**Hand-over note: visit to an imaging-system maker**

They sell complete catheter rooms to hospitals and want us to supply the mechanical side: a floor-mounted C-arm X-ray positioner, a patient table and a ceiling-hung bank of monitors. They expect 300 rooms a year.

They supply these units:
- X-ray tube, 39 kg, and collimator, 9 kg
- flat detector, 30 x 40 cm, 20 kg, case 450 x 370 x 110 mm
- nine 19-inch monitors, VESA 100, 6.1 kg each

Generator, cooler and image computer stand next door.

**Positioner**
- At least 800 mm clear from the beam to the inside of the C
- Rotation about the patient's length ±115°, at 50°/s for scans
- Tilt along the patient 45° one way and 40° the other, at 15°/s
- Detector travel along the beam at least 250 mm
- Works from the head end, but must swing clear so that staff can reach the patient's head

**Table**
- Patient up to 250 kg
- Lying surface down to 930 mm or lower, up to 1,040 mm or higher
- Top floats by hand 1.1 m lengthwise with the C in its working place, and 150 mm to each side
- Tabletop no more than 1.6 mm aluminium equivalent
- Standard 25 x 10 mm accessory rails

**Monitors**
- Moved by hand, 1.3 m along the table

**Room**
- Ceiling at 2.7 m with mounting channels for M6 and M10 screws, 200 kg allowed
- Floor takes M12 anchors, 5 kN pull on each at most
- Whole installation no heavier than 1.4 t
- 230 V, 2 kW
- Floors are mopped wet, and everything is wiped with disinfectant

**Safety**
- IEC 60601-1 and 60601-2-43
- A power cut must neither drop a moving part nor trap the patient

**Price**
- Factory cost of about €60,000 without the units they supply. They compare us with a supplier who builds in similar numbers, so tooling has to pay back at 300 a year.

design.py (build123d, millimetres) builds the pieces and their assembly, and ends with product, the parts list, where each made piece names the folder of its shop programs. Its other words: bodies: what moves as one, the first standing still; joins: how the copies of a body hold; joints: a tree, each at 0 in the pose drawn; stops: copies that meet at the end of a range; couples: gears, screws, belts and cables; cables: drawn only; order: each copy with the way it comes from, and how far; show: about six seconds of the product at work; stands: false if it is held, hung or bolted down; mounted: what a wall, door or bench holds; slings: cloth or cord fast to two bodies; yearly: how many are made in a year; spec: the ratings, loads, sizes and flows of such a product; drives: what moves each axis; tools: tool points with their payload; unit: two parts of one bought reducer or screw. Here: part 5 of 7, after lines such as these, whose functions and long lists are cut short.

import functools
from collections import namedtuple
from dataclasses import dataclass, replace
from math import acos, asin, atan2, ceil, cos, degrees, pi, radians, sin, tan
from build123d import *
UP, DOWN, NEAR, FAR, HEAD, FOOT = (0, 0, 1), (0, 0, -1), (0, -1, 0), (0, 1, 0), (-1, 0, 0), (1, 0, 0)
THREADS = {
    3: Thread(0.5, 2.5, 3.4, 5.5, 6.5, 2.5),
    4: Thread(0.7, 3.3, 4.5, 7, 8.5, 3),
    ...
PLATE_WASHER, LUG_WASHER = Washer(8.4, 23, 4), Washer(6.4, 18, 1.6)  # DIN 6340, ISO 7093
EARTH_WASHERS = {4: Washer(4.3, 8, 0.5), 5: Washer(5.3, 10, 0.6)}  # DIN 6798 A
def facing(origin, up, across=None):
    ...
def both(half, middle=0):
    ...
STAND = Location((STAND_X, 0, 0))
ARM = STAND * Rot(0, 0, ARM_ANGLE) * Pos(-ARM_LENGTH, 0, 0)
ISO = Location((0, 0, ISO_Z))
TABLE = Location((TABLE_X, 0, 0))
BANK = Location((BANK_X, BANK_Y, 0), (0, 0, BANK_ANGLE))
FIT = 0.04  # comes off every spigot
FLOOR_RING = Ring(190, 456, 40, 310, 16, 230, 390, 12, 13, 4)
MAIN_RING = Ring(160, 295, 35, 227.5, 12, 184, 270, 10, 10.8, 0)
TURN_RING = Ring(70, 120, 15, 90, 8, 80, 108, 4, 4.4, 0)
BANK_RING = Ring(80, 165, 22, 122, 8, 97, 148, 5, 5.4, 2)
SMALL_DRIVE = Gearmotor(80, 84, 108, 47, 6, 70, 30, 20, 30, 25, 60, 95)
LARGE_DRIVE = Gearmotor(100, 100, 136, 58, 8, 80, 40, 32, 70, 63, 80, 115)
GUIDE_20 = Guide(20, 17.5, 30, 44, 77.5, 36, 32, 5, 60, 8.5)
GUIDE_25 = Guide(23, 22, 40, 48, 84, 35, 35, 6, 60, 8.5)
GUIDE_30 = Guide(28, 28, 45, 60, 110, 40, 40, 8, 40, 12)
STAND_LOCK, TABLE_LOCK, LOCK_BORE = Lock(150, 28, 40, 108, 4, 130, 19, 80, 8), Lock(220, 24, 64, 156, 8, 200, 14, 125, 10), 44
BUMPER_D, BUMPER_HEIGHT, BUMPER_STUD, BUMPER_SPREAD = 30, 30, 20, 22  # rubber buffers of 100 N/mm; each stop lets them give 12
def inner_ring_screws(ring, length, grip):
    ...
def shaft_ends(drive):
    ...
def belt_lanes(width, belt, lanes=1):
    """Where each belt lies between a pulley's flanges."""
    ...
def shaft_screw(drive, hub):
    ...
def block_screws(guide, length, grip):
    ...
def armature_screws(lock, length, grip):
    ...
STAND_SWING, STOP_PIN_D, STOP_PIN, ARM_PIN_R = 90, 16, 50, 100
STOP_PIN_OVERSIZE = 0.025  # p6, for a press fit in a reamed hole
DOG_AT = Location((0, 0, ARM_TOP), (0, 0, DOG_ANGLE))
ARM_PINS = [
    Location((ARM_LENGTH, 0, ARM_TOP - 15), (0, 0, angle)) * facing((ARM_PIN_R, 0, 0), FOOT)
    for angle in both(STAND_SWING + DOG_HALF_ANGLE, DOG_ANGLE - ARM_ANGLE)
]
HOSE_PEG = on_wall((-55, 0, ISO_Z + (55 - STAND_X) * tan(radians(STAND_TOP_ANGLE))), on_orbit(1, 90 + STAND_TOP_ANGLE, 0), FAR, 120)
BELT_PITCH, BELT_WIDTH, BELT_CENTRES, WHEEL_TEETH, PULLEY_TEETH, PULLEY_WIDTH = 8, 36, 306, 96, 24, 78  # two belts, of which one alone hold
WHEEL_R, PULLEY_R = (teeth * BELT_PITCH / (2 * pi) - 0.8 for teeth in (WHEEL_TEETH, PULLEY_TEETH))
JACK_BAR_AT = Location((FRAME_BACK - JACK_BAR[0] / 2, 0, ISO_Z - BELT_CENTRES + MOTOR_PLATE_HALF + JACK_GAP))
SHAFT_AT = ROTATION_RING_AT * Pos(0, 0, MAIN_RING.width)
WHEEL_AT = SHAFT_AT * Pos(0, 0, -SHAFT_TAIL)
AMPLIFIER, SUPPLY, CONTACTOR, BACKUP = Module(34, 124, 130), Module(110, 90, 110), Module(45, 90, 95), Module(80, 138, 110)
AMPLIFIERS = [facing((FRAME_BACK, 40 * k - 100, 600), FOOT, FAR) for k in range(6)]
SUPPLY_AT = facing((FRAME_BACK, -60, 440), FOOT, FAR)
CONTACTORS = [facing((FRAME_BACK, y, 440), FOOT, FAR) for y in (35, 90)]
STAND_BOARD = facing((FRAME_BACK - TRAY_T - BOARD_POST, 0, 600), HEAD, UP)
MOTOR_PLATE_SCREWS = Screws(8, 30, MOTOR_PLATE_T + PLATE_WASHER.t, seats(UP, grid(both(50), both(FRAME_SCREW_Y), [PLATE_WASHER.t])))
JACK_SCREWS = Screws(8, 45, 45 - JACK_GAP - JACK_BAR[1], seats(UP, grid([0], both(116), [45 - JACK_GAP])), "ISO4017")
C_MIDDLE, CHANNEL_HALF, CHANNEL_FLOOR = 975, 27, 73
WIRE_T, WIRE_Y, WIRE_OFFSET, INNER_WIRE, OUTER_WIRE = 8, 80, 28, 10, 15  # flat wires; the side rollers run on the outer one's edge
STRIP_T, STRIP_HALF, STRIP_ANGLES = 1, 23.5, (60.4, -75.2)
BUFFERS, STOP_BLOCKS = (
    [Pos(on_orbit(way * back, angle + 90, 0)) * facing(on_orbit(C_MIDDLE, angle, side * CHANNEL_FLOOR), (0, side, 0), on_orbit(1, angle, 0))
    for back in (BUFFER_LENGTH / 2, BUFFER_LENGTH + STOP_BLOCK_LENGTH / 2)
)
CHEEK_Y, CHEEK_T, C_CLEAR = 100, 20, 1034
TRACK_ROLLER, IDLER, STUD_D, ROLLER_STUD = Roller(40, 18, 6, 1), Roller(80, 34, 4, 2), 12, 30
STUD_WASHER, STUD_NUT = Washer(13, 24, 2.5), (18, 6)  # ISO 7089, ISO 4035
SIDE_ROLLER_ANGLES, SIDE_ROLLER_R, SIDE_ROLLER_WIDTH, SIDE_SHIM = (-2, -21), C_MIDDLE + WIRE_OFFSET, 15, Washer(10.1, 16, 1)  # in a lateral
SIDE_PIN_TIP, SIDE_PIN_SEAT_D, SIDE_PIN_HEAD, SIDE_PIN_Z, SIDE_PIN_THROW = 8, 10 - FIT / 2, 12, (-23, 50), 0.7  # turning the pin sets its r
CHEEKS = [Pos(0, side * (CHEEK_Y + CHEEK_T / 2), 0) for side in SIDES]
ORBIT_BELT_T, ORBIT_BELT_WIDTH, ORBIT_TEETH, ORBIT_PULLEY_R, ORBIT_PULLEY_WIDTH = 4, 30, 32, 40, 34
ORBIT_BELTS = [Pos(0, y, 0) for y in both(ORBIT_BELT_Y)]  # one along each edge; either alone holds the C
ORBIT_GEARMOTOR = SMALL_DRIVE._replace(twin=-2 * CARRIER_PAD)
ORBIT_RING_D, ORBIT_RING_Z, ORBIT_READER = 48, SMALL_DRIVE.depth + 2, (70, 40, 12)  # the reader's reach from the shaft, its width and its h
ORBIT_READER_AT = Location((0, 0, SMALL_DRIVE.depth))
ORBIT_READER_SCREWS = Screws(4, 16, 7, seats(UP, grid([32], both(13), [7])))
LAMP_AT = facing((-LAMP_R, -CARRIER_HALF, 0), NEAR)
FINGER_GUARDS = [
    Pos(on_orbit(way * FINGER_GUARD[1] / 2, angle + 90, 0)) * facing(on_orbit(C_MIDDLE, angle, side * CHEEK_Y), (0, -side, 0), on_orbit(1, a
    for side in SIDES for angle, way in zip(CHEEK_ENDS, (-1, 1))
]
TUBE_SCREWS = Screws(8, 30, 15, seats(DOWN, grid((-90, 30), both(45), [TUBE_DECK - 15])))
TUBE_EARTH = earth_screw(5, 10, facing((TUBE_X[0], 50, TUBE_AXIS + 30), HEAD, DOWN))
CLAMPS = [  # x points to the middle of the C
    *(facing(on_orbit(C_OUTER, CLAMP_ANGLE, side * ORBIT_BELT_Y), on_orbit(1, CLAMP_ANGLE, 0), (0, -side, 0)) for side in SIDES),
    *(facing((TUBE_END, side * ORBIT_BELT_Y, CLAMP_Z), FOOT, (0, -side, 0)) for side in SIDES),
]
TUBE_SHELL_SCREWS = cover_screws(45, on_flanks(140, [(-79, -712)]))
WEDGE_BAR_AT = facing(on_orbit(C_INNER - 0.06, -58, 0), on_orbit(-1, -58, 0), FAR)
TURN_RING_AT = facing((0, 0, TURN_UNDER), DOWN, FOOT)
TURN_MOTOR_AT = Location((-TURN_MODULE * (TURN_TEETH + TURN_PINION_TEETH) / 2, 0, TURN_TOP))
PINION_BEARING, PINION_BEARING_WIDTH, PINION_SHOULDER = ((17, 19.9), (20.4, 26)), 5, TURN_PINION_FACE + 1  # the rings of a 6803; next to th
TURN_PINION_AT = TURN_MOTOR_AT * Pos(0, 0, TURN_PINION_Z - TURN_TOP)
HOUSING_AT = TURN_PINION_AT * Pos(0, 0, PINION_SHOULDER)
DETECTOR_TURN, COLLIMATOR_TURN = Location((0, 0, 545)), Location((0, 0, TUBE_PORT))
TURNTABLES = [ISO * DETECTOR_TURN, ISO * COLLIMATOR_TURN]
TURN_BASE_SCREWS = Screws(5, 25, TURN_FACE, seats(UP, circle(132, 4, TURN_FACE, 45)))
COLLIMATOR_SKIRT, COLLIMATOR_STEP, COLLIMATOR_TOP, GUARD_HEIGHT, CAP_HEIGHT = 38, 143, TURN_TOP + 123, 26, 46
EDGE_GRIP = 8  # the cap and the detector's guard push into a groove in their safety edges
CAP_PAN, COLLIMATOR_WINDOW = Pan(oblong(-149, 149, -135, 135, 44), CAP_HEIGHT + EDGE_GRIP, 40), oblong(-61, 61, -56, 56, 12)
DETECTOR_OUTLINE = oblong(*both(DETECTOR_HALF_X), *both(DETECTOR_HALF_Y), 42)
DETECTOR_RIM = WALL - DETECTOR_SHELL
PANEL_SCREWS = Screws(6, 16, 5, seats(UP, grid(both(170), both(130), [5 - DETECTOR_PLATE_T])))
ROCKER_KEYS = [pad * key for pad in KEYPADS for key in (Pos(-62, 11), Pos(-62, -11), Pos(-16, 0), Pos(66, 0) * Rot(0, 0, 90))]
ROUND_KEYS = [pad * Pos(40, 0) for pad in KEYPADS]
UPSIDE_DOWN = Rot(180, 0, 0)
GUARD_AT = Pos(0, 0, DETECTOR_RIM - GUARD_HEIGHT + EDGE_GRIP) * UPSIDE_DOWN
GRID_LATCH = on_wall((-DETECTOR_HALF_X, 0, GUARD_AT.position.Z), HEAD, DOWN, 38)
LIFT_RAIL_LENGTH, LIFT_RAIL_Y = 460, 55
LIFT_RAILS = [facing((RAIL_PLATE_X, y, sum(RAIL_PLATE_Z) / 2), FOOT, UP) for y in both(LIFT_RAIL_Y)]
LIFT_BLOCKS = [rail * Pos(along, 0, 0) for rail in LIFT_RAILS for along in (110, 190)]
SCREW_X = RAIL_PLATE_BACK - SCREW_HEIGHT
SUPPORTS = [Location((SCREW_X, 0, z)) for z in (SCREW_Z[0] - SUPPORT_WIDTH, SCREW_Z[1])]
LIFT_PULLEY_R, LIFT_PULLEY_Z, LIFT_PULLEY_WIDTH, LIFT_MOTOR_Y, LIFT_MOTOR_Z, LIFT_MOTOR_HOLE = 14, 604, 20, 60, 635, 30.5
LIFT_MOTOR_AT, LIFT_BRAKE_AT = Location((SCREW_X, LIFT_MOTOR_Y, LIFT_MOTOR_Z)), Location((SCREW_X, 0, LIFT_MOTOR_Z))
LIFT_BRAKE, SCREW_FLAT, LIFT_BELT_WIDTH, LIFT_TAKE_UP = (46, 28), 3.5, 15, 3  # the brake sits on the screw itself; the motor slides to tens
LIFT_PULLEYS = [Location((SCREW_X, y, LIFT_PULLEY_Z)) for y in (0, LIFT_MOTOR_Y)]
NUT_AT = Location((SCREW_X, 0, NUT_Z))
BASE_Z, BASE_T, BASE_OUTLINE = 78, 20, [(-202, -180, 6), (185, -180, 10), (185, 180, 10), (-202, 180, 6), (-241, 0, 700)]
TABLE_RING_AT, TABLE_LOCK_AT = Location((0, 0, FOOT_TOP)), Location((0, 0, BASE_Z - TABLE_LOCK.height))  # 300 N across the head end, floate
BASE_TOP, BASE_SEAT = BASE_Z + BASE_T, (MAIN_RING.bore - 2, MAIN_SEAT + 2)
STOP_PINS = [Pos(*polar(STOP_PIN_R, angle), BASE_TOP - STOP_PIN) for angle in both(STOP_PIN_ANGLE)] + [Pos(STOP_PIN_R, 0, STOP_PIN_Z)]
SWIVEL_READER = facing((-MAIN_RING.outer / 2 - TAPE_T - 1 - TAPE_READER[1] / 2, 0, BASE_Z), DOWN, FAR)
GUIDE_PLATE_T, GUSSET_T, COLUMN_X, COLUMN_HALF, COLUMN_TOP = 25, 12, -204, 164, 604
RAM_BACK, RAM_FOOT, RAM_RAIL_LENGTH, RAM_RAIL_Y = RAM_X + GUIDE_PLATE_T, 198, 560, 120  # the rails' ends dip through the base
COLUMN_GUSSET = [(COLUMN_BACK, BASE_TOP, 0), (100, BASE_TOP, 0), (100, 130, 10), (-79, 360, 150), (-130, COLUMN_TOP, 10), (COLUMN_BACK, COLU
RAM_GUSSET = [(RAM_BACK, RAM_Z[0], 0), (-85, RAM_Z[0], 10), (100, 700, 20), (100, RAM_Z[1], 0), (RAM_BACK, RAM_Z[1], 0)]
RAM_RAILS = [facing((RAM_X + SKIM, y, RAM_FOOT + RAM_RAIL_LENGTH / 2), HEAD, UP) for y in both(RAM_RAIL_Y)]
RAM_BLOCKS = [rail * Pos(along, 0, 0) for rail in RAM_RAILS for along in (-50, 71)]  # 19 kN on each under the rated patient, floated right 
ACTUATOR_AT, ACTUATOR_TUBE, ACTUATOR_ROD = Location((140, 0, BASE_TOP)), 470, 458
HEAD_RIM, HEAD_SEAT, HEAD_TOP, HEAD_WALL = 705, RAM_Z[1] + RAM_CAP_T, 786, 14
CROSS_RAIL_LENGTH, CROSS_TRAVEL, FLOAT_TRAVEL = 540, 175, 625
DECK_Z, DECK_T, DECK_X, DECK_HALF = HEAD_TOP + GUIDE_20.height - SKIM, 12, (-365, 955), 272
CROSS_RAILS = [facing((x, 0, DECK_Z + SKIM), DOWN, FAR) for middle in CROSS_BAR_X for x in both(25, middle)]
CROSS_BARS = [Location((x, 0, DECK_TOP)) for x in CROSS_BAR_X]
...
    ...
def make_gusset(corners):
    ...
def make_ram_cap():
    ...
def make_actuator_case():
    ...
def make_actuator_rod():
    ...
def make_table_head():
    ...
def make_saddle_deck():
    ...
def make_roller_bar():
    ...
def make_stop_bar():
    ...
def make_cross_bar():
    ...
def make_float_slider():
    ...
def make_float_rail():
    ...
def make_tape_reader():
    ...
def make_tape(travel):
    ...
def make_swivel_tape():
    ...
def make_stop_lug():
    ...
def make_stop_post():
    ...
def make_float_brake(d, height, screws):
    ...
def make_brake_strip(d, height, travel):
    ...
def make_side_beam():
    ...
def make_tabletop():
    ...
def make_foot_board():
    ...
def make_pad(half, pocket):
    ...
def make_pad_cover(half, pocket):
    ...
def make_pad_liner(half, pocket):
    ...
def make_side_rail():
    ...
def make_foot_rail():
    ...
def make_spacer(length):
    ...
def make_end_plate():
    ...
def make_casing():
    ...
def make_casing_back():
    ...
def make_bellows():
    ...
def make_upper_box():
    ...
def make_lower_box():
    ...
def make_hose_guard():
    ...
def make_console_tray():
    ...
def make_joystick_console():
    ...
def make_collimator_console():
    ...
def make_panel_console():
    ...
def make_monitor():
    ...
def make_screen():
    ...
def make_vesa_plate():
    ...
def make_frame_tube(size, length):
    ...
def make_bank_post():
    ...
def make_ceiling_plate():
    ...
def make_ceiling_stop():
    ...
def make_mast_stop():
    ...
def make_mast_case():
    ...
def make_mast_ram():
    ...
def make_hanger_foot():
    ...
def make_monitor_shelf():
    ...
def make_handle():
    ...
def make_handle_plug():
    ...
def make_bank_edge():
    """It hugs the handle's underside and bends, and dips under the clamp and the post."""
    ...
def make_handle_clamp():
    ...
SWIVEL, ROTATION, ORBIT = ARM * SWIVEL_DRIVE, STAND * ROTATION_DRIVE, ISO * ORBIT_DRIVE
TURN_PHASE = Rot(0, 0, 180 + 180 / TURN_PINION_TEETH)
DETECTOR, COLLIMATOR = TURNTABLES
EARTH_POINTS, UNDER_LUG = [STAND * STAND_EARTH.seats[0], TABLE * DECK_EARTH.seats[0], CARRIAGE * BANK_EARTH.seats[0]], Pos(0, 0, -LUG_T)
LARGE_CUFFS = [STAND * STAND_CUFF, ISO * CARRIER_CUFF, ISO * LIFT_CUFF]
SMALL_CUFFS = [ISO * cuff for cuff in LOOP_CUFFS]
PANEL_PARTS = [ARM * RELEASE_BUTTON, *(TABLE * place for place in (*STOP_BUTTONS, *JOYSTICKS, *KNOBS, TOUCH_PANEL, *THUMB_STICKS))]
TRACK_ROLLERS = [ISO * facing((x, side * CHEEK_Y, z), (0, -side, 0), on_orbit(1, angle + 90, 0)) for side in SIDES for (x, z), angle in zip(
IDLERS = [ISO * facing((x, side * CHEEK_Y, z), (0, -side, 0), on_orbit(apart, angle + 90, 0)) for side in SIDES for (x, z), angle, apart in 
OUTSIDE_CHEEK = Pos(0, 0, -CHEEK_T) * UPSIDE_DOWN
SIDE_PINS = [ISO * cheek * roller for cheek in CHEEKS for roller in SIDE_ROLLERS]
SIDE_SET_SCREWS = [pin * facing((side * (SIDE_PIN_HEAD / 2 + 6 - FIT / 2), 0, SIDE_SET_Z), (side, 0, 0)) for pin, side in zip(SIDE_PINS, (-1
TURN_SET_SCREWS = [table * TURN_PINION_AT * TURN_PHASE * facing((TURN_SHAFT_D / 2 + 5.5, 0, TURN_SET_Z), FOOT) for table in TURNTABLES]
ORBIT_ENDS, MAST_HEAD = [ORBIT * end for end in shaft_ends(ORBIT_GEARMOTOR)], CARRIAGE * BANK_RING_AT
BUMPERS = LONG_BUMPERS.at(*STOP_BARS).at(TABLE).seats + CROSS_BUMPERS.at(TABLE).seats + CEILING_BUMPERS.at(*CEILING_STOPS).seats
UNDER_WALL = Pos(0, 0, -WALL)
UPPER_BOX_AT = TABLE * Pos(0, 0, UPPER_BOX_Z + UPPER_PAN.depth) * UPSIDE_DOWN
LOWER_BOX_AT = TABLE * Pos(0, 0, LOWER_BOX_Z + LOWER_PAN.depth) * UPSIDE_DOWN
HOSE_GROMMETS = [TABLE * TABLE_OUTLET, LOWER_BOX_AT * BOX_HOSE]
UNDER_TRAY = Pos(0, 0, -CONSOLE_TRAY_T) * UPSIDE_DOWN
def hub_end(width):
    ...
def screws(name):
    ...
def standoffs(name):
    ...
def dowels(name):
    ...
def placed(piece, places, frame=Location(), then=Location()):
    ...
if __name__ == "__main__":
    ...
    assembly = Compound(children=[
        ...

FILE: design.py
        STAND * make_stand_hub(),  # Stand hub-1
        STAND * DOG_AT * make_stop_dog(),  # Stop dog-1
        *placed(make_washer(PLATE_WASHER), MOTOR_PLATE_SCREWS.seats, ROTATION),  # Plate washer
        STAND * make_stand_frame(),  # Stand frame-1
        STAND * SHAFT_AT * make_rotation_shaft(),  # Rotation shaft-1
        STAND * WHEEL_AT * make_rotation_wheel(),  # Rotation wheel-1
        ROTATION * make_motor_plate(),  # Motor plate-1
        STAND * JACK_BAR_AT * make_jack_bar(),  # Jack bar-1
        ROTATION * make_gearbox(LARGE_DRIVE),  # Rotation gearbox-1
        ROTATION * make_gearbox_shaft(LARGE_DRIVE),  # Rotation output shaft-1
        ROTATION * make_stator(LARGE_DRIVE),  # Rotation stator-1
        ROTATION * make_rotor(LARGE_DRIVE),  # Rotation rotor-1
        ROTATION * make_motor_brake(LARGE_DRIVE),  # Rotation brake-1
        ROTATION * make_motor_encoder(LARGE_DRIVE),  # Rotation motor encoder-1
        ROTATION * make_key(LARGE_DRIVE),  # Long key-1
        ROTATION * hub_end(PULLEY_WIDTH) * make_keyed_pulley(PULLEY_R, PULLEY_TEETH, PULLEY_WIDTH, LARGE_DRIVE.shaft, 2),  # Rotation pulley-1
        *placed(make_belt(WHEEL_R, PULLEY_R, BELT_CENTRES, BELT_WIDTH, 2.4), belt_lanes(PULLEY_WIDTH, BELT_WIDTH, 2), ROTATION * hub_end(PULLEY_WIDTH), Location((BELT_CENTRES, 0, 0), (0, 0, 180))),  # Rotation belt
        STAND * make_board_tray(),  # Board tray-1
        STAND * make_hose_yoke(),  # Hose yoke-1
        *placed(make_module(AMPLIFIER), AMPLIFIERS, STAND),  # Servo amplifier
        *placed(make_module(SUPPLY), [STAND * SUPPLY_AT, TABLE * TABLE_SUPPLY]),  # Power supply
        *placed(make_module(CONTACTOR), CONTACTORS, STAND),  # Contactor
        *placed(make_motion_board(), [STAND * STAND_BOARD, TABLE * TABLE_BOARD]),  # Motion board
        STAND * make_stand_shell(-1),  # Near stand shell-1
        STAND * make_stand_shell(1),  # Far stand shell-1
        STAND * HOSE_PEG * make_hose_peg(),  # Hose peg-1
        *placed(make_cuff(LARGE_CUFF), LARGE_CUFFS),  # Large cuff
        *placed(make_panel_nut(LARGE_CUFF.thread), LARGE_CUFFS, then=UNDER_WALL),  # Large cuff nut
        CEILING_OUTLET * make_ceiling_outlet(),  # Ceiling outlet-1

        ISO * make_carrier_body(),  # Carrier body-1
        *placed(make_carrier_cheek(), CHEEKS, ISO),  # Carrier cheek
        *placed(make_finger_guard(), FINGER_GUARDS, ISO),  # Finger guard
        *placed(make_stud_roller(TRACK_ROLLER), TRACK_ROLLERS),  # Track roller
        *placed(make_side_roller(), SIDE_PINS, then=Pos(0, SIDE_PIN_THROW, -SIDE_ROLLER_WIDTH / 2)),  # Side roller
        *placed(make_washer(SIDE_SHIM), SIDE_PINS, then=Pos(0, SIDE_PIN_THROW, -SIDE_ROLLER_WIDTH / 2)),  # Side roller shim
        *placed(make_side_roller_pin(), SIDE_PINS),  # Side roller pin
        *placed(make_stud_roller(IDLER), IDLERS),  # Belt idler
        *placed(make_stud_washer(), TRACK_ROLLERS + IDLERS, then=OUTSIDE_CHEEK),  # Eccentric washer
        *placed(make_stud_nut(), TRACK_ROLLERS + IDLERS, then=OUTSIDE_CHEEK * Pos(0, 0, STUD_WASHER.t)),  # Eccentric nut
        ORBIT * make_gearbox(ORBIT_GEARMOTOR),  # Orbit gearbox-1
        ORBIT * make_gearbox_shaft(ORBIT_GEARMOTOR),  # Orbit output shaft-1
        ORBIT * make_stator(SMALL_DRIVE),  # Orbit stator-1
        ORBIT * make_rotor(SMALL_DRIVE),  # Orbit rotor-1
        ORBIT * make_motor_brake(SMALL_DRIVE),  # Orbit brake-1
        ORBIT * make_motor_encoder(SMALL_DRIVE),  # Orbit motor encoder-1
        ORBIT * Pos(0, 0, ORBIT_RING_Z) * make_encoder_ring(ORBIT_RING_D, SMALL_DRIVE.journal + FIT),  # Orbit encoder ring-1
        ORBIT * ORBIT_READER_AT * make_orbit_reader(),  # Orbit reader-1
        *placed(make_keyed_pulley(ORBIT_PULLEY_R, ORBIT_TEETH, ORBIT_PULLEY_WIDTH, SMALL_DRIVE.shaft), ORBIT_ENDS, then=hub_end(ORBIT_PULLEY_WIDTH)),  # Orbit pulley
        *placed(make_orbit_belt_loop(), ORBIT_BELTS, ISO),  # Orbit belt loop
        ISO * make_carrier_cover(-1),  # Near carrier cover-1
        ISO * make_carrier_cover(1),  # Far carrier cover-1
        ISO * LAMP_AT * make_panel_part(LAMP_THREAD, LAMP_LENS),  # Ready lamp-1
        ISO * LAMP_AT * UNDER_WALL * make_panel_nut(LAMP_THREAD),  # Lamp nut-1

        ISO * make_c_profile(),  # C profile-1
        *placed(make_running_wire(C_MIDDLE - WIRE_OFFSET, INNER_WIRE), [Pos(0, y, 0) for y in both(WIRE_Y + INNER_WIRE / 2)], ISO),  # Inner running wire
        *placed(make_running_wire(C_MIDDLE + WIRE_OFFSET, OUTER_WIRE), [Pos(0, y, 0) for y in both(WIRE_Y + OUTER_WIRE / 2)], ISO),  # Outer running wire
        *placed(make_flank_strip(), [Pos(0, y, 0) for y in both(CHANNEL_FLOOR + STRIP_T / 2)], ISO),  # Flank strip
        *placed(make_end_buffer(), BUFFERS, ISO),  # End buffer
        *placed(make_stop_block(), [*(ISO * place for place in STOP_BLOCKS), *(CARRIAGE * place for place in STRIKERS)]),  # Stop block
        *placed(make_orbit_belt(), ORBIT_BELTS, ISO),  # Orbit belt
        *placed(make_belt_clamp(), CLAMPS, ISO),  # Belt clamp
        ISO * make_tube_bracket(),  # Tube bracket-1
        ISO * make_xray_tube(),  # Tube unit-1
        *placed(make_earth_lug(5), TUBE_EARTH.seats, ISO),  # Tube earth lug
        *placed(make_washer(EARTH_WASHERS[5]), TUBE_EARTH.seats, ISO, UNDER_LUG),  # Tube earth lock washer
        ISO * WEDGE_BAR_AT * make_wedge_bar(),  # Wedge bar-1
        ISO * make_tube_shell(-1),  # Near tube shell-1
        ISO * make_tube_shell(1),  # Far tube shell-1

        ISO * make_lift_bracket(),  # Lift bracket-1
        ISO * make_rail_plate(),  # Rail plate-1
        *placed(make_rail(GUIDE_20, LIFT_RAIL_LENGTH), LIFT_RAILS, ISO),  # Lift rail
        *placed(make_rail_block(GUIDE_20), LIFT_BLOCKS, ISO),  # Lift block
        ISO * Pos(SCREW_X, 0, 0) * make_ball_screw(),  # Ball screw-1
        ISO * NUT_AT * make_ball_nut(),  # Ball nut-1
        ISO * NUT_AT * make_nut_block(),  # Nut block-1
        *placed(make_screw_support(), SUPPORTS, ISO),  # Support bearing
        ISO * make_belt_guard(),  # Belt guard-1
        *placed(make_motor_shelf(), [LIFT_MOTOR_AT, LIFT_BRAKE_AT], ISO),  # Motor shelf
        ISO * LIFT_BRAKE_AT * make_lift_brake(),  # Lift brake-1
        ISO * LIFT_BRAKE_AT * make_lift_brake_disc(),  # Lift brake disc-1
        ISO * LIFT_MOTOR_AT * make_lift_motor(),  # Lift stator-1
        ISO * LIFT_MOTOR_AT * make_lift_rotor(),  # Lift rotor-1
        *placed(make_lift_pulley(), LIFT_PULLEYS, ISO),  # Lift pulley
        ISO * LIFT_PULLEYS[0] * belt_lanes(LIFT_PULLEY_WIDTH, LIFT_BELT_WIDTH)[0] * Rot(0, 0, 90) * make_belt(LIFT_PULLEY_R, LIFT_PULLEY_R, LIFT_MOTOR_Y, LIFT_BELT_WIDTH, 1.6),  # Lift belt-1
        ISO * make_lift_slide(),  # Lift slide-1
        ISO * make_lift_hood(),  # Lift hood-1
        ISO * make_lift_shell(-1),  # Near lift shell-1
        ISO * make_lift_shell(1),  # Far lift shell-1
        ISO * make_slide_shell(-1),  # Near slide shell-1
        ISO * make_slide_shell(1),  # Far slide shell-1
        *placed(make_cuff(SMALL_CUFF), SMALL_CUFFS),  # Small cuff
        *placed(make_panel_nut(SMALL_CUFF.thread), SMALL_CUFFS, then=UNDER_WALL),  # Small cuff nut

        *placed(make_turn_plate(), TURNTABLES),  # Turn plate
        *placed(make_outer_ring(TURN_RING), TURNTABLES, then=TURN_RING_AT),  # Turn bearing outer ring
        *placed(make_inner_ring(TURN_RING), TURNTABLES, then=TURN_RING_AT),  # Turn bearing inner ring
        *placed(make_turn_gear(), TURNTABLES),  # Turn gear
        *placed(make_turn_motor(), TURNTABLES, then=TURN_MOTOR_AT),  # Turn motor
        *placed(make_turn_motor_shaft(), TURNTABLES, then=TURN_MOTOR_AT * TURN_PHASE),  # Turn motor shaft
        *placed(make_turn_pinion(), TURNTABLES, then=TURN_PINION_AT * TURN_PHASE),  # Turn pinion
        *placed(make_pinion_housing(), TURNTABLES, then=HOUSING_AT),  # Pinion housing
        *placed(make_pinion_bearing_ring(*PINION_BEARING[0]), TURNTABLES, then=HOUSING_AT),  # Pinion bearing inner ring
        *placed(make_pinion_bearing_ring(*PINION_BEARING[1]), TURNTABLES, then=HOUSING_AT),  # Pinion bearing outer ring
        *placed(make_set_screw(), TURN_SET_SCREWS + SIDE_SET_SCREWS),  # Set screw
        DETECTOR * make_detector_plate(),  # Detector plate-1
        DETECTOR * make_flat_detector(),  # Flat detector-1
        DETECTOR * Pos(0, 0, DETECTOR_RIM) * make_detector_shell(),  # Detector shell-1
        DETECTOR * Pos(0, 0, DETECTOR_RIM - GUARD_HEIGHT) * make_safety_edge(DETECTOR_OUTLINE, 0),  # Detector safety edge-1
        DETECTOR * GUARD_AT * make_detector_guard(),  # Detector guard-1
        *placed(make_membrane_key(40, 17), ROCKER_KEYS, DETECTOR),  # Double key
        *placed(make_membrane_key(15, 15), ROUND_KEYS, DETECTOR),  # Single key
        DETECTOR * GRID_LATCH * make_membrane_key(310, 8),  # Grid release strip-1
        COLLIMATOR * make_collimator(),  # Collimator-1
        COLLIMATOR * make_collimator_cover(),  # Collimator cover-1
        COLLIMATOR * Pos(0, 0, COLLIMATOR_TOP) * make_safety_edge(CAP_PAN.outline, GUARD_HEIGHT - EDGE_GRIP),  # Collimator safety edge-1
        COLLIMATOR * Pos(0, 0, COLLIMATOR_TOP + GUARD_HEIGHT - EDGE_GRIP) * make_collimator_cap(),  # Collimator cap-1

        TABLE * make_table_foot(),  # Table foot-1
        TABLE * TABLE_LOCK_AT * make_lock_body(TABLE_LOCK),  # Table lock body-1
        TABLE * TABLE_LOCK_AT * make_lock_armature(TABLE_LOCK),  # Table lock armature-1
        *placed(make_dowel(STOP_PIN_D + STOP_PIN_OVERSIZE, STOP_PIN), [*(TABLE * pin for pin in STOP_PINS), *(ARM * pin for pin in ARM_PINS)]),  # Stop pin
        TABLE * make_ring_shim(),  # Ring shim-1
        TABLE * Pos(0, 0, BASE_Z - 20) * make_swivel_tape(),  # Table tape-1
        TABLE * SWIVEL_READER * make_tape_reader(),  # Table reader-1
        TABLE * make_column_base(),  # Column base-1
        TABLE * make_column(),  # Column-1
        *placed(make_gusset(COLUMN_GUSSET), [Pos(0, y, 0) for y in both(COLUMN_HALF - GUSSET_T / 2)], TABLE),  # Column gusset
        TABLE * Pos(0, 0, BASE_TOP) * make_grommet(BASE_GROMMET),  # Base grommet-1
        TABLE * ACTUATOR_AT * make_actuator_case(),  # Actuator case-1
        TABLE * ACTUATOR_AT * make_actuator_rod(),  # Actuator rod-1
        TABLE * make_ram(),  # Ram-1
        *placed(make_gusset(RAM_GUSSET), [Pos(0, y, 0) for y in both(RAM_RAIL_Y)], TABLE),  # Ram gusset
        TABLE * make_ram_cap(),  # Ram cap-1
        *placed(make_rail(GUIDE_30, RAM_RAIL_LENGTH), RAM_RAILS, TABLE),  # Ram rail
        *placed(make_rail_block(GUIDE_30), RAM_BLOCKS, TABLE),  # Ram block
        TABLE * make_casing(),  # Casing-1
        TABLE * make_casing_back(),  # Casing back-1
        TABLE * make_bellows(),  # Bellows-1
        TABLE * make_table_head(),  # Table head-1
        TABLE * STOP_POST_AT * make_stop_post(),  # Stop post-1
        *placed(make_rail(GUIDE_20, CROSS_RAIL_LENGTH), CROSS_RAILS, TABLE),  # Cross rail
        *placed(make_rail_block(GUIDE_20), CROSS_BLOCKS, TABLE),  # Cross block
        TABLE * make_saddle_deck(),  # Saddle deck-1
        *placed(make_grommet(DECK_GROMMET), [DECK_LEAD, BRAKE_LEAD], TABLE, Pos(0, 0, DECK_T)),  # Deck grommet
        *placed(make_roller_bar(), ROLLER_BARS, TABLE),  # Roller bar
        *placed(make_stop_bar(), STOP_BARS, TABLE),  # Stop bar
        *placed(make_bumper(), BUMPERS),  # Bumper
        *placed(make_cross_bar(), CROSS_BARS, TABLE),  # Cross bar
        *placed(make_float_brake(BRAKE_D, BRAKE_HEIGHT, FLOAT_BRAKE_SCREWS), FLOAT_BRAKES, TABLE),  # Float brake
        *placed(make_brake_strip(BRAKE_D, BRAKE_HEIGHT, FLOAT_TRAVEL), FLOAT_BRAKES, TABLE),  # Brake strip
        TABLE * CROSS_BRAKE_AT * make_float_brake(CROSS_BRAKE_D, CROSS_BRAKE_HEIGHT, CROSS_BRAKE_SCREWS),  # Cross brake-1
        TABLE * CROSS_BRAKE_AT * make_brake_strip(CROSS_BRAKE_D, CROSS_BRAKE_HEIGHT, CROSS_TRAVEL),  # Cross brake strip-1
        TABLE * CROSS_READER * make_tape_reader(),  # Cross reader-1
        TABLE * CROSS_READER * Pos(0, 0, DECK_Z - HEAD_TOP) * UPSIDE_DOWN * make_tape(CROSS_TRAVEL),  # Cross tape-1
        TABLE * LONG_READER * make_tape_reader(),  # Long reader-1
        TABLE * LONG_READER * Pos(0, 0, TOP_Z - LONG_READER.position.Z) * UPSIDE_DOWN * make_tape(FLOAT_TRAVEL),  # Long tape-1
        TABLE * TABLE_DRIVER * make_module(SUPPLY),  # Lift driver-1
        TABLE * TABLE_BACKUP * make_module(BACKUP),  # Backup battery-1
        UPPER_BOX_AT * make_upper_box(),  # Upper box-1
        LOWER_BOX_AT * make_lower_box(),  # Lower box-1

        *placed(make_grommet(HOSE_GROMMET), HOSE_GROMMETS),  # Hose grommet
        TABLE * make_hose_guard(),  # Hose guard-1
        *placed(make_side_beam(), BEAMS, TABLE),  # Side beam
        *placed(make_float_slider(), TRACKS, TABLE),  # Float slider
        *placed(make_float_rail(), TRACKS, TABLE),  # Float rail
        TABLE * make_tabletop(),  # Tabletop-1
        TABLE * LUG_AT * make_stop_lug(),  # Stop lug-1
        *placed(make_washer(LUG_WASHER), LUG_SCREWS.seats, TABLE),  # Lug washer
        TABLE * make_foot_board(),  # Foot board-1
        TABLE * Pos(0, 0, TOP_FACE) * make_pad(BODY_PAD_HALF, BODY_PAD_POCKET),  # Body pad-1
        TABLE * Pos(0, 0, TOP_FACE) * make_pad(FOOT_PAD_HALF, FOOT_PAD_POCKET),  # Foot pad-1
        TABLE * Pos(0, 0, TOP_FACE) * make_pad_cover(BODY_PAD_HALF, BODY_PAD_POCKET),  # Body pad cover-1
        TABLE * Pos(0, 0, TOP_FACE) * make_pad_cover(FOOT_PAD_HALF, FOOT_PAD_POCKET),  # Foot pad cover-1
        TABLE * Pos(0, 0, TOP_FACE) * make_pad_liner(BODY_PAD_HALF, BODY_PAD_POCKET),  # Body pad liner-1
        TABLE * Pos(0, 0, TOP_FACE) * make_pad_liner(FOOT_PAD_HALF, FOOT_PAD_POCKET),  # Foot pad liner-1
        *placed(make_side_rail(), SIDE_RAILS, TABLE),  # Side rail
        *placed(make_spacer(RAIL_GAP), SIDE_RAIL_SCREWS.at(*BEAMS).mouths, TABLE),  # Rail spacer
        *placed(make_end_plate(), END_PLATES, TABLE),  # End plate
        TABLE * Pos(FOOT_RAIL_X, 0, TOP_FACE + FOOT_POST) * make_foot_rail(),  # Foot rail-1
        *placed(make_spacer(FOOT_POST), FOOT_RAIL_SCREWS.mouths, TABLE),  # Foot rail spacer
        TABLE * make_console_tray(),  # Console tray-1
        *placed(make_grommet(CORD_GROMMET), CONSOLES, TABLE, Pos(*CONSOLE_OUTLET) * UNDER_TRAY),  # Cord grommet
        *placed(make_cap_nut(), CONSOLE_SCREWS.at(*CONSOLES).mouths + [TOP_EARTH_AT], TABLE, UNDER_TRAY),  # Cap nut
        *placed(make_earth_lug(4), EARTH_POINTS),  # Earth lug
        *placed(make_washer(EARTH_WASHERS[4]), EARTH_POINTS, then=UNDER_LUG),  # Earth lock washer
        *placed(make_earth_lug(5), TOP_EARTH.seats, TABLE),  # Top earth lug
        *placed(make_washer(EARTH_WASHERS[5]), TOP_EARTH.seats, TABLE, UNDER_LUG),  # Top earth lock washer
        TABLE * CONSOLES[0] * make_joystick_console(),  # Joystick console-1
        TABLE * CONSOLES[1] * make_collimator_console(),  # Collimator console-1
        TABLE * CONSOLES[2] * make_panel_console(),  # Panel console-1
        *placed(make_panel_part(BUTTON_THREAD, JOYSTICK), JOYSTICKS, TABLE),  # Joystick
        *placed(make_panel_part(BUTTON_THREAD, THUMB_STICK), THUMB_STICKS, TABLE),  # Thumb stick
        *placed(make_panel_part(BUTTON_THREAD, KNOB), KNOBS, TABLE),  # Palm switch
        *placed(make_panel_part(BUTTON_THREAD, STOP_CAP), STOP_BUTTONS, TABLE),  # Stop button
        TABLE * TOUCH_PANEL * make_touch_panel(),  # Touch panel-1
        *placed(make_membrane_key(60, 26), CONSOLE_KEYS, TABLE),  # Console key
        *placed(make_panel_nut(BUTTON_THREAD), PANEL_PARTS, then=UNDER_WALL),  # Ring nut

        *placed(make_rail(GUIDE_25, CEILING_RAIL_LENGTH), CEILING_RAILS),  # Ceiling rail
        *placed(make_rail_block(GUIDE_25), CEILING_BLOCKS),  # Ceiling block
        *placed(make_ceiling_stop(), CEILING_STOPS),  # Ceiling stop
        CARRIAGE * make_ceiling_plate(),  # Ceiling plate-1
        *placed(make_mast_stop(), MAST_STOPS, CARRIAGE),  # Mast stop
        MAST_HEAD * make_inner_ring(BANK_RING),  # Bank bearing inner ring-1
        MAST_HEAD * make_outer_ring(BANK_RING),  # Bank bearing outer ring-1
        MAST_HEAD * make_mast_case(),  # Mast case-1
        BANK * MAST_AT * make_mast_ram(),  # Mast ram-1
        BANK * MAST_AT * make_hanger_foot(),  # Hanger foot-1
        BANK * Pos(HANGER_X, POST_AT.position.Y, HANGER_Z[0]) * make_frame_tube(HANGER_TUBE, HANGER_Z[1] - HANGER_Z[0]),  # Bank hanger-1
        BANK * facing((-POST_TUBE[0] / 2, POST_AT.position.Y, POST_Z[1] - 50), HEAD, UP) * make_frame_tube(HANGER_TUBE, LINK_LENGTH),  # Bank link-1
        BANK * POST_AT * make_bank_post(),  # Bank post-1
        *placed(make_frame_tube(CROSS_TUBE, 2 * CROSS_TUBE_HALF), [facing((-CROSS_TUBE_HALF, CROSS_TUBE_Y + CROSS_TUBE[0] / 2, z), FOOT, FAR) for z in MONITOR_ROWS], BANK),  # Cross tube
        *placed(make_vesa_plate(), MONITORS, BANK),  # Monitor plate
        BANK * Pos(HANGER_X, 0, 0) * make_monitor_shelf(),  # Monitor shelf-1
        BANK * Pos(0, HANDLE_Y, 0) * make_handle(),  # Bank handle-1
        *placed(make_handle_plug(), [Pos(x, HANDLE_Y, HANDLE_Z[1]) for x in both(HANDLE_HALF)], BANK),  # Tube plug
        BANK * HANDLE_CLAMP_AT * make_handle_clamp(),  # Handle clamp-1
        BANK * Pos(0, HANDLE_Y, 0) * make_bank_edge(),  # Bank safety edge-1
        *placed(make_monitor(), MONITORS, BANK),  # Monitor
        *placed(make_screen(), MONITORS, BANK),  # Screen

        *screws("Floor ring"),  # Floor ring screw
        *screws("Stub"),  # Stub screw
        *screws("Arm"),  # Arm screw
        *screws("Swivel reader"),  # Swivel reader screw
        *screws("Swivel drive"),  # Swivel drive screw
        *screws("Swivel pinion"),  # Swivel pinion screw
        *screws("Stand lock"),  # Stand lock screw
        *screws("Stand reader"),  # Stand reader screw
        *screws("Stand ring"),  # Stand ring screw
        *screws("Arm cover"),  # Arm cover screw
        *screws("Arm side"),  # Arm side screw
        *screws("Frame"),  # Frame screw
        *screws("Hub"),  # Hub screw
        *screws("Hub lock"),  # Hub lock screw
        *screws("Rotation ring"),  # Rotation ring screw
        *screws("Rotation reader"),  # Rotation reader screw
        *screws("Rotation drive"),  # Rotation drive screw
        *screws("Rotation pulley"),  # Rotation pulley screw
        *screws("Motor plate"),  # Motor plate screw
        *screws("Jack bar"),  # Jack bar screw
        *placed(make_jack_screw(), JACK_SCREWS.seats, STAND * JACK_BAR_AT),  # Jack screw
        *screws("Yoke"),  # Yoke screw
        *screws("Stand module"),  # Stand module screw
        *screws("Stand board"),  # Stand board screw
        *screws("Tray"),  # Tray screw
        *screws("Dog"),  # Dog screw
        *screws("Stand earth"),  # Stand earth screw
        *screws("Peg"),  # Peg screw
        *screws("Stand shell"),  # Stand shell screw
        *screws("Stand front"),  # Stand front screw
        *screws("Carrier"),  # Carrier screw
        *screws("Wheel"),  # Wheel screw
        *screws("Orbit drive"),  # Orbit drive screw
        *screws("Orbit reader"),  # Orbit reader screw
        *screws("Orbit pulley"),  # Orbit pulley screw
        *screws("Cheek"),  # Cheek screw
        *screws("Finger guard"),  # Finger guard screw
        *screws("Carrier cover"),  # Carrier cover screw
        *screws("Buffer"),  # Buffer screw
        *screws("Bracket"),  # Bracket screw
        *screws("Belt clamp"),  # Belt clamp screw
        *screws("Tube"),  # Tube screw
        *screws("Tube earth"),  # Tube earth screw
        *screws("Wedge bar"),  # Wedge bar screw
        *screws("Wedge"),  # Wedge screw
        *screws("Tube shell"),  # Tube shell screw
        *screws("Nose"),  # Nose screw
        *screws("Lift rail"),  # Lift rail screw
        *screws("Belt guard"),  # Belt guard screw
        *screws("Support"),  # Support screw
        *screws("Lift motor"),  # Lift motor screw
        *screws("Lift brake"),  # Lift brake screw
        *screws("Motor shelf"),  # Motor shelf screw
        *screws("Rail plate"),  # Rail plate screw
        *screws("Hood"),  # Hood screw
        *screws("Lift shell"),  # Lift shell screw
        *screws("Ball nut"),  # Ball nut screw
        *screws("Nut block"),  # Nut block screw
        *screws("Lift block"),  # Lift block screw
        *screws("Slide foot"),  # Slide foot screw
        *screws("Slide shell"),  # Slide shell screw
        *screws("Slide strip"),  # Slide strip screw
        *screws("Detector ring"),  # Detector ring screw
        *screws("Detector motor"),  # Detector motor screw
        *screws("Detector housing"),  # Detector housing screw
        *screws("Detector gear"),  # Detector gear screw
        *screws("Detector base"),  # Detector base screw
        *screws("Collimator ring"),  # Collimator ring screw
        *screws("Collimator motor"),  # Collimator motor screw
        *screws("Collimator housing"),  # Collimator housing screw
        *screws("Collimator gear"),  # Collimator gear screw
        *screws("Collimator base"),  # Collimator base screw
        *screws("Panel"),  # Panel screw
        *screws("Detector shell"),  # Detector shell screw
        *screws("Collimator"),  # Collimator screw
        *screws("Collimator cover"),  # Collimator cover screw
        *screws("Table lock"),  # Table lock screw
        *screws("Table ring"),  # Table ring screw
        *screws("Column"),  # Column screw
        *screws("Column lock"),  # Column lock screw
        *screws("Table reader"),  # Table reader screw
        *screws("Actuator"),  # Actuator screw
        *screws("Ram block"),  # Ram block screw
        *screws("Casing"),  # Casing screw
        *screws("Casing back"),  # Casing back screw
        *screws("Ram rail"),  # Ram rail screw
        *screws("Head"),  # Head screw
        *screws("Rod"),  # Rod screw
        *screws("Stop post"),  # Stop post screw
        *screws("Cross block"),  # Cross block screw
        *screws("Cross rail"),  # Cross rail screw
        *screws("Roller bar"),  # Roller bar screw
        *screws("Stop bar"),  # Stop bar screw
        *screws("Float brake"),  # Float brake screw
        *screws("Cross brake"),  # Cross brake screw
        *screws("Cross reader"),  # Cross reader screw
        *screws("Long reader"),  # Long reader screw
        *screws("Float slider"),  # Float slider screw
        *screws("Cross bar"),  # Cross bar screw
        *screws("Deck earth"),  # Deck earth screw
        *screws("Top earth"),  # Top earth screw
        *screws("Table module"),  # Table module screw
        *screws("Table board"),  # Table board screw
        *screws("Lower box"),  # Lower box screw
        *screws("Guard"),  # Guard screw
        *screws("Lug"),  # Lug screw
        *screws("Float rail"),  # Float rail screw
        *screws("Tabletop"),  # Tabletop screw
        *screws("Side rail"),  # Side rail screw
        *screws("End plate"),  # End plate screw
        *screws("Foot rail"),  # Foot rail screw
        *screws("Console tray"),  # Console tray screw
        *screws("Console"),  # Console screw
        *screws("Carriage"),  # Carriage screw
        *screws("Ceiling stop"),  # Ceiling stop screw
        *screws("Striker"),  # Striker screw
        *screws("Mast stop"),  # Mast stop screw
        *screws("Bank earth"),  # Bank earth screw
        *screws("Bank ring"),  # Bank ring screw
        *screws("Mast"),  # Mast screw
        *screws("Hanger foot"),  # Hanger foot screw
        *screws("Handle clamp"),  # Handle clamp screw
        *screws("Monitor"),  # Monitor screw
        *standoffs("Stand reader"),  # Stand reader standoff
        *standoffs("Arm cover"),  # Arm cover standoff
        *standoffs("Rotation reader"),  # Rotation reader standoff
        *standoffs("Stand board"),  # Stand board standoff
        *standoffs("Stand front"),  # Stand front standoff
        *standoffs("Carrier cover"),  # Carrier cover standoff
        *standoffs("Tube shell"),  # Tube shell standoff
        *standoffs("Nose"),  # Nose standoff
        *standoffs("Lift shell"),  # Lift shell standoff
        *standoffs("Slide shell"),  # Slide shell standoff
        *standoffs("Slide strip"),  # Slide strip standoff
        *standoffs("Collimator cover"),  # Collimator cover standoff
        *standoffs("Casing"),  # Casing standoff
        *standoffs("Casing back"),  # Casing back standoff
        *standoffs("Table board"),  # Table board standoff
        *standoffs("Lower box"),  # Lower box standoff
        *standoffs("Console"),  # Console standoff
        *standoffs("Upper box"),  # Upper box standoff
        *standoffs("Long reader"),  # Long reader standoff
        *dowels("Floor ring"),  # Floor ring dowel
        *dowels("Stub"),  # Stub dowel
        *dowels("Stub diamond"),  # Stub diamond dowel
        *dowels("Arm"),  # Arm dowel
        *dowels("Stand ring"),  # Stand ring dowel
        *dowels("Rotation ring"),  # Rotation ring dowel
        *dowels("Cheek"),  # Cheek dowel
        *dowels("Cheek diamond"),  # Cheek diamond dowel
        *dowels("Bracket"),  # Bracket dowel
        *dowels("Bracket diamond"),  # Bracket diamond dowel
        *dowels("Table ring"),  # Table ring dowel
    ])


# ---------------------------------------------------------------- product

WHITE, WHITE_PAINT, GREY_PAINT, BLUE, HOSE = "#e9e7df plastic", "#e9e7df paint", "#8e8e8c paint", "#a3b8d4", "#c4c2b6 plastic"
STEEL, SHEET, STAINLESS, ALUMINIUM, CAST_ALUMINIUM, EXTRUDED = "mild steel S235", "steel DC01", "stainless steel 304", "aluminium 6061-T6", "aluminium A356", "aluminium 6063-T6"

MADE = {  # material and finish: pieces
    ("ABS", WHITE): [
        "Arm cover", "Arm side cover", "Near stand shell", "Far stand shell", "Near carrier cover", "Far carrier cover", "Near tube shell", "Far tube shell", "Near lift shell", "Far lift shell",
        "Lift hood", "Near slide shell", "Far slide shell", "Detector shell", "Detector guard", "Collimator cover", "Collimator cap", "Upper box", "Lower box", "Joystick console",
        "Collimator console", "Panel console",
    ],
    ("ABS", BLUE + " plastic"): ["Flank strip"],
    ("acetal (POM)", WHITE): ["Hose peg"],
    ("rubber NBR", "#9a9894 rubber"): ["End buffer"],
    ("foam", "#e4dcc0 plastic"): ["Body pad", "Foot pad"],
    ("fabric", "#a9b3c8 plastic"): ["Body pad cover", "Foot pad cover", "Body pad liner", "Foot pad liner"],
    ("ductile iron", GREY_PAINT): ["Swivel arm"],
    ("cast iron", GREY_PAINT): ["Stand frame", "Table foot"],
    ("cast iron", WHITE_PAINT): ["Table head"],
    (CAST_ALUMINIUM, "aluminium"): ["Carrier body", "Lift bracket", "Lift slide"],
    (CAST_ALUMINIUM, WHITE_PAINT): ["Tube bracket"],
    (EXTRUDED, WHITE_PAINT): ["C profile", "Side beam"],
    (ALUMINIUM, "aluminium"): ["Encoder stub", "Carrier cheek", "Finger guard", "Wedge bar", "Nut block", "Motor shelf", "Turn plate", "Pinion housing", "Detector plate", "Stop lug", "Stop post"],
    (ALUMINIUM, WHITE_PAINT): ["Rail plate", "Foot board", "End plate", "Handle clamp"],
    ("steel C45", "blackened steel"): ["Swivel pinion", "Stand hub", "Rotation shaft", "Turn gear", "Turn pinion", "Cross bar", "Side roller pin"],
    ("stainless spring steel 301", "bright steel"): ["Inner running wire", "Outer running wire"],
    (STEEL, "zinc steel"): ["Floor plate", "Motor plate", "Board tray", "Belt clamp", "Roller bar", "Ring shim", "Stop dog", "Jack bar", "Hose yoke", "Stop block", "Mast stop"],
    (STEEL, GREY_PAINT): ["Column base", "Column", "Column gusset", "Ram", "Ram gusset", "Ram cap", "Cross tube", "Monitor plate"],
    (STEEL, WHITE_PAINT): ["Saddle deck", "Stop bar", "Ceiling stop", "Ceiling plate", "Hanger foot", "Bank hanger", "Bank link", "Bank post", "Bank handle", "Monitor shelf"],
    (SHEET, WHITE_PAINT): ["Casing", "Casing back", "Hose guard", "Console tray", "Belt guard"],
    (SHEET, "#9ea6b2 paint"): ["Floor trim"],
    (STAINLESS, "stainless steel"): ["Side rail", "Foot rail"],
}


def tapped(*patterns, depth=None):
    return [
        {"male": False, "d": p.d, "pitch": THREADS[p.d].pitch, "from": mouth.position, "to": (mouth * Pos(0, 0, -(depth or p.thread_depth))).position}
        for p in patterns for mouth in p.mouths
    ]


def thread(male, d, pitch, z0, z1):
    return [{"male": male, "d": d, "pitch": pitch, "from": [0, 0, z0], "to": [0, 0, z1]}]


def bought(name, grams, material="steel", finish="bright steel", threads=(), **more):
    return {"bought": name, "grams": grams, "material": material, "finish": finish, **({"threads": threads} if threads else {}), **more}


def gearmotor(axis, drive, rating, grams, threads=()):
    name = f"servo gearmotor {rating}, bevel planetary gearbox with slip clutch, spring-applied brake 24 V and absolute encoder"
    return {
        f"{axis} gearbox": bought(name, 0.42 * grams, finish="#4a6f94 paint", threads=threads),
        f"{axis} output shaft": bought(name, 0.2 * grams, threads=tapped(shaft_screw(drive, drive.shaft_length).at(*shaft_ends(drive)))),
        f"{axis} stator": bought(name, 0.2 * grams, finish="black paint"),
        f"{axis} rotor": bought(name, 0.07 * grams),
        f"{axis} brake": bought(name, 0.09 * grams, finish="dark grey paint"),
        f"{axis} motor encoder": bought(name, 0.02 * grams, "PA6", "#b02a20 plastic"),
    }


def bearing(outer, inner, ring, name, grams):
    return {
        outer: bought(name, 0.57 * grams, "bearing steel", "ground steel"),
        inner: bought(name, 0.43 * grams, "bearing steel", "ground steel", tapped(inner_ring_screws(ring, 0, 0), depth=ring.width)),
    }


def guideway(use, guide, name, rail_grams, block_grams):
    return {
        f"{use} rail": bought(name, rail_grams, "bearing steel", "ground steel"),
        f"{use} block": bought(name, block_grams, "bearing steel", "ground steel", tapped(block_screws(guide, 0, 0), depth=9)),
    }


def tooth_brake(use, lock, rating, body_grams, armature_grams):
    name = f"spring-applied tooth brake {rating}"
    return {
        f"{use} body": bought(name, body_grams, finish="black paint"),
        f"{use} armature": bought(name, armature_grams, threads=tapped(armature_screws(lock, 0, 0), depth=lock.height - lock.body)),
    }


def magnetic_scale(use, scale, grams):
    name = f"magnetic encoder {scale} and reader, absolute, gap to 2 mm"
    return {f"{use} tape": bought(name, grams), f"{use} reader": bought(name, 60, "zinc", "black paint")}


def panel_part(name, grams, finish, d=BUTTON_THREAD, shank=PANEL_SHANK):
    return bought(name, grams, "PA6", finish, thread(True, d, 1.5, 0, -shank))


def ring_nut(d, grams):
    return bought(f"lock nut M{d} x 1.5", grams, "PA6", "grey plastic", thread(False, d, 1.5, 0, -PANEL_NUT))


def belt(name, grams):
    return bought(name, grams, "rubber", "black rubber", flexible=True)


BALL_SCREW = "ball screw and nut 16 x 4 with safety nut, thread 360 long, 9.5 kN"
LIFT_MOTOR = "servo motor 150 W 0.48 N m, flange 40, with spring-applied brake 24 V and absolute encoder"
TURN_MOTOR = "planetary servo gear motor 42 mm, 230 V 20 W, 150:1, 3.5 N m, with absolute encoder"
ACTUATOR = "ball screw lifting actuator 8 kN, stroke 325, 230 V 500 W, with safety nut, brake and absolute encoder"
FLOAT_BRAKE = "permanent-magnet holding brake 70 mm, 1200 N, 24 V 13 W, with sprung pole face and its steel strip"
CROSS_BRAKE = "permanent-magnet holding brake 80 mm, 1800 N, 24 V 15 W, with sprung pole face and its steel strip"
SAFETY_BRAKE = "spring-applied brake 0.5 N m, 24 V 6 W, bore 8 with flat, 46 x 28, with encoder"
BALL_RAIL = "telescopic ball rail 43 x 22, 1320 long, stroke 660 both ways, hardened races, static moment 10 kN m"
MAST = "spring-balanced telescopic ceiling column for 80 to 120 kg, stroke 250, with friction brake"
ORBIT_BELT = "timing belt round-tooth 8 mm, carbon cords, 30 wide, open, 3392 long, 424 teeth"  # its way from clamp to clamp is 3389; the idlers take up the rest
ORBIT_ENCODER = "magnetic encoder ring and reader 48, bore 30, absolute, multiturn, 24 V, CAN"
STUD_THREAD = thread(True, STUD_D, THREADS[STUD_D].pitch, -CHEEK_T, -ROLLER_STUD)
MONITOR = "medical monitor 19 inch, 230 V 50 W, VESA 100"

BOUGHT = {
    "Floor anchor": bought("heavy-duty anchor M12 with insulating bush", 100, finish="zinc steel"),
    "Floor seal": bought("rubber floor edging 35 x 5, joined to a ring 2940 long", 420, "rubber EPDM", "#aab2c0 rubber"),
    **bearing("Slewing ring gear", "Slewing inner ring", FLOOR_RING, "sealed four-point slewing ring bearing 190 x 456 x 44, gear module 3, 150 teeth, with dowel holes and slots", 39000),
    **bearing("Main bearing outer ring", "Main bearing inner ring", MAIN_RING, "bolted crossed roller bearing 160 x 295 x 35, static 173 kN, with a dowel hole and slot", 11400),
    **bearing("Turn bearing outer ring", "Turn bearing inner ring", TURN_RING, "bolted crossed roller bearing 70 x 120 x 15, static 25 kN", 820),
    **bearing("Bank bearing outer ring", "Bank bearing inner ring", BANK_RING, "ceiling swivel bearing 80 x 165 x 24 with adjustable friction brake, static 50 kN", 2600),
    **gearmotor("Swivel", SMALL_DRIVE, "200 W 0.64 N m, 240:1", 6000),
    **gearmotor("Rotation", LARGE_DRIVE, "1 kW 3.2 N m, 80:1, shaft 32 for 12 kN radial", 13200),
    **gearmotor("Orbit", ORBIT_GEARMOTOR, "400 W 1.27 N m, 40:1, two shaft ends", 6200, tapped(ORBIT_READER_SCREWS.at(ORBIT_READER_AT))),
    **guideway("Lift", GUIDE_20, "profile rail and carriage 20, standard, 460 long, 17.8 kN", 1020, 300),
    **guideway("Ram", GUIDE_30, "profile rail and roller carriage 30, 560 long, static 82 kN", 2470, 900),
    **guideway("Cross", GUIDE_20, "profile rail and carriage 20, standard, 540 long, 17.8 kN", 1190, 300),
    **guideway("Ceiling", GUIDE_25, "profile rail 25, 1820 long, and carriage with friction brake", 5840, 560),
    **magnetic_scale("Table", "ring 295", 70),
    **magnetic_scale("Cross", "tape 380", 27),
    **magnetic_scale("Long", "tape 1280", 90),
    "Float rail": bought(BALL_RAIL, 5000),
    "Float slider": bought(BALL_RAIL, 2900, threads=tapped(SLIDER_SCREWS, depth=TRACK[0] - TRACK_WEB)),
    "Mast case": bought(MAST, 7500, "aluminium", WHITE_PAINT, tapped(MAST_SCREWS, depth=MAST_FLANGE)),
    "Mast ram": bought(MAST, 5500, "aluminium", WHITE_PAINT, tapped(HANGER_FOOT_SCREWS)),
    "Tabletop": bought("carbon-fibre and foam sandwich X-ray tabletop 2395 x 450 x 50 with inserts, for 250 kg, 1.4 mm Al equivalent", 11000, "carbon fibre", "#1e1f21 plastic"),
    "Encoder ring": bought("magnetic encoder ring and reader 127, bore 110, absolute", 240),
    "Encoder reader": bought("magnetic encoder ring and reader 127, bore 110, absolute", 40, "zinc", "black paint"),
    "Orbit encoder ring": bought(ORBIT_ENCODER, 80),
    "Orbit reader": bought(ORBIT_ENCODER, 50, "zinc", "black paint"),
    "Short key": bought("parallel key DIN 6885 A 6 x 6 x 25", 7),
    "Long key": bought("parallel key DIN 6885 A 10 x 8 x 63", 38),
    "End washer": bought("large washer 6.4 x 40 x 2", 19, finish="zinc steel"),
    "Plate washer": bought("hardened clamping washer 8.4 x 23 x 4", 11, finish="blackened steel"),
    "Lug washer": bought("large washer 6.4 x 18 x 1.6", 3, finish="zinc steel"),
    "Cap nut": {"bought": "DIN1587 M5"},
    "Earth lug": bought("angled ring terminal lug for 1.5 mm2, hole 4.3", 1, "copper", "zinc steel"),
    "Top earth lug": bought("angled ring terminal lug for 1.5 mm2, hole 5.3", 1.2, "copper", "zinc steel"),
    "Tube earth lug": bought("angled ring terminal lug for 6 mm2, hole 5.3", 1.5, "copper", "zinc steel"),
    "Earth lock washer": bought("serrated lock washer 4.3 x 8 x 0.5", 0.14, finish="zinc steel"),
    **dict.fromkeys(("Top earth lock washer", "Tube earth lock washer"), bought("serrated lock washer 5.3 x 10 x 0.6", 0.26, finish="zinc steel")),
    "Bumper": bought("rubber stop buffer 30 x 30, 55 Shore A, stud M8 x 20", 42, "rubber", "black rubber", thread(True, 8, 1.25, 0, -BUMPER_STUD)),
    "Hose grommet": bought("ribbed rubber grommet 70, bore 62", 10, "rubber", "#c4c2b6 rubber"),
    "Base grommet": bought("ribbed rubber grommet 44, bore 34", 8, "rubber", "black rubber"),
    "Cord grommet": bought("ribbed rubber grommet 20, bore 16", 2, "rubber", "#c4c2b6 rubber"),
    "Deck grommet": bought("rubber sealing grommet 20 for three leads", 3, "rubber", "black rubber"),
    **tooth_brake("Lock", STAND_LOCK, "500 N m, 24 V 30 W", 3200, 700),
    **tooth_brake("Table lock", TABLE_LOCK, "1500 N m, 24 V 48 W", 6200, 5000),
    "Rotation wheel": bought("timing pulley round-tooth 8 mm, 96 teeth, 78 wide, flange bore 70", 9200),
    "Rotation pulley": bought("timing pulley round-tooth 8 mm, 24 teeth, flanged for two 36 mm belts, bore 32, keyway", 1050),
    "Rotation belt": belt("timing belt round-tooth 8 mm, carbon cords, 36 wide, 5 kN, endless, 1120 long, 140 teeth", 190),
    "Orbit pulley": bought("timing pulley round-tooth 8 mm, 32 teeth, flanged for a 30 mm belt, bore 20, keyway", 420, "aluminium", "aluminium"),
    "Orbit belt": belt(ORBIT_BELT, 450),
    "Orbit belt loop": belt(ORBIT_BELT, 50),  # the same belt, where it lifts off the C to go round the pulley
    "Lift pulley": bought("timing pulley HTD 5M, 18 teeth, flanged for a 15 mm belt, clamp hub, bore 8", 32, "aluminium", "aluminium"),
    "Lift belt": belt("timing belt round-tooth 5 mm, 15 wide, endless, 210 long, 42 teeth", 12),
    "Track roller": bought("track roller bearing 40 x 18 on an eccentric stud M12, throw 1, hexagon socket in the stud's end", 210, "bearing steel", "ground steel", STUD_THREAD),
    "Belt idler": bought("belt idler bearing 80 x 34 on an eccentric stud M12, throw 2, hexagon socket in the stud's end", 910, "bearing steel", "ground steel", STUD_THREAD),
    "Eccentric washer": {"bought": f"ISO7089 M{STUD_D}"},
    "Eccentric nut": {"bought": f"ISO4035 M{STUD_D}"},
    "Side roller": bought("yoke-type needle track roller bearing 10 x 30 x 15, sealed, static 8.4 kN as a roller", 65, "bearing steel", "ground steel"),
    "Side roller shim": bought("shim washer 10 x 16 x 1", 1),
    "Stop pin": bought(f"hardened and ground dowel pin {STOP_PIN_D} p6 x {STOP_PIN}, oversize, 58 HRC", 78, "bearing steel", "ground steel"),
    "Servo amplifier": bought("servo amplifier 230 V 6 A, 12 A peak, CAN, with brake output, braking chopper and 40 W braking resistor", 900, "aluminium", "dark grey plastic"),
    "Power supply": bought("enclosed power supply 230 V to 24 V 10 A, fused", 1100, "aluminium", "aluminium"),
    "Contactor": bought("safety contactor 230 V 16 A, coil 24 V", 400, "PA6", "grey plastic"),
    "Lift driver": bought("servo amplifier 230 V 3 A, CAN, with brake output, safe torque off, braking chopper and 60 W braking resistor", 900, "aluminium", "dark grey plastic"),
    "Backup battery": bought("DC uninterruptible power supply 24 V 5 A with battery 1.3 Ah, charger and battery test, fused", 2200, "aluminium", "dark grey plastic"),
    "Large cuff": panel_part("swivel elbow for corrugated hose 70, M75", 420, WHITE, LARGE_CUFF.thread, CUFF_NIPPLE),
    "Small cuff": panel_part("swivel elbow for corrugated hose 36, M40", 140, WHITE, SMALL_CUFF.thread, CUFF_NIPPLE),
    "Large cuff nut": ring_nut(LARGE_CUFF.thread, 12),
    "Small cuff nut": ring_nut(SMALL_CUFF.thread, 4),
    "Ring nut": ring_nut(BUTTON_THREAD, 2),
    "Lamp nut": ring_nut(LAMP_THREAD, 1),
    "Ceiling outlet": bought("flanged ceiling outlet 100 for corrugated hose 70", 600, "PA6", WHITE),
    "Release button": panel_part("foot push button 24 V, M22", 60, "grey plastic"),
    "Ready lamp": panel_part("LED pilot lamp green 24 V 0.3 W, M16", 10, "#3ddc84 plastic", LAMP_THREAD),
    "Joystick": panel_part("joystick with enabling switch 24 V, CAN, with inputs for keys, M22", 90, WHITE),
    "Thumb stick": panel_part("miniature joystick 24 V, CAN, with inputs for keys, M22", 35, "grey plastic"),
    "Palm switch": panel_part("palm switch 24 V, M22", 120, WHITE),
    "Stop button": panel_part("emergency stop button, two break contacts 24 V, M22", 40, "#a82424 plastic"),
    "Touch panel": panel_part("touch panel 7 inch 24 V 6 W, CAN, for a 22 mm hole", 350, "#4b5058 plastic"),
    "Tube unit": bought(
        "X-ray tube assembly 125 kV, three foci, rotating anode, liquid cooled, with thermal and pressure switches", 39000, "aluminium", "#c9b98a paint",
        tapped(TUBE_SCREWS, TUBE_SHELL_SCREWS, TUBE_EARTH, TURN_BASE_SCREWS.at(COLLIMATOR_TURN)),
    ),
    "Collimator": bought("motorised collimator 24 V with filters and dose chamber, foot-mounted", 9000, "aluminium", "dark grey paint"),
    "Flat detector": bought("flat X-ray detector 30 x 40 cm, 24 V, with grid", 20000, "aluminium", "dark grey paint", tapped(PANEL_SCREWS)),
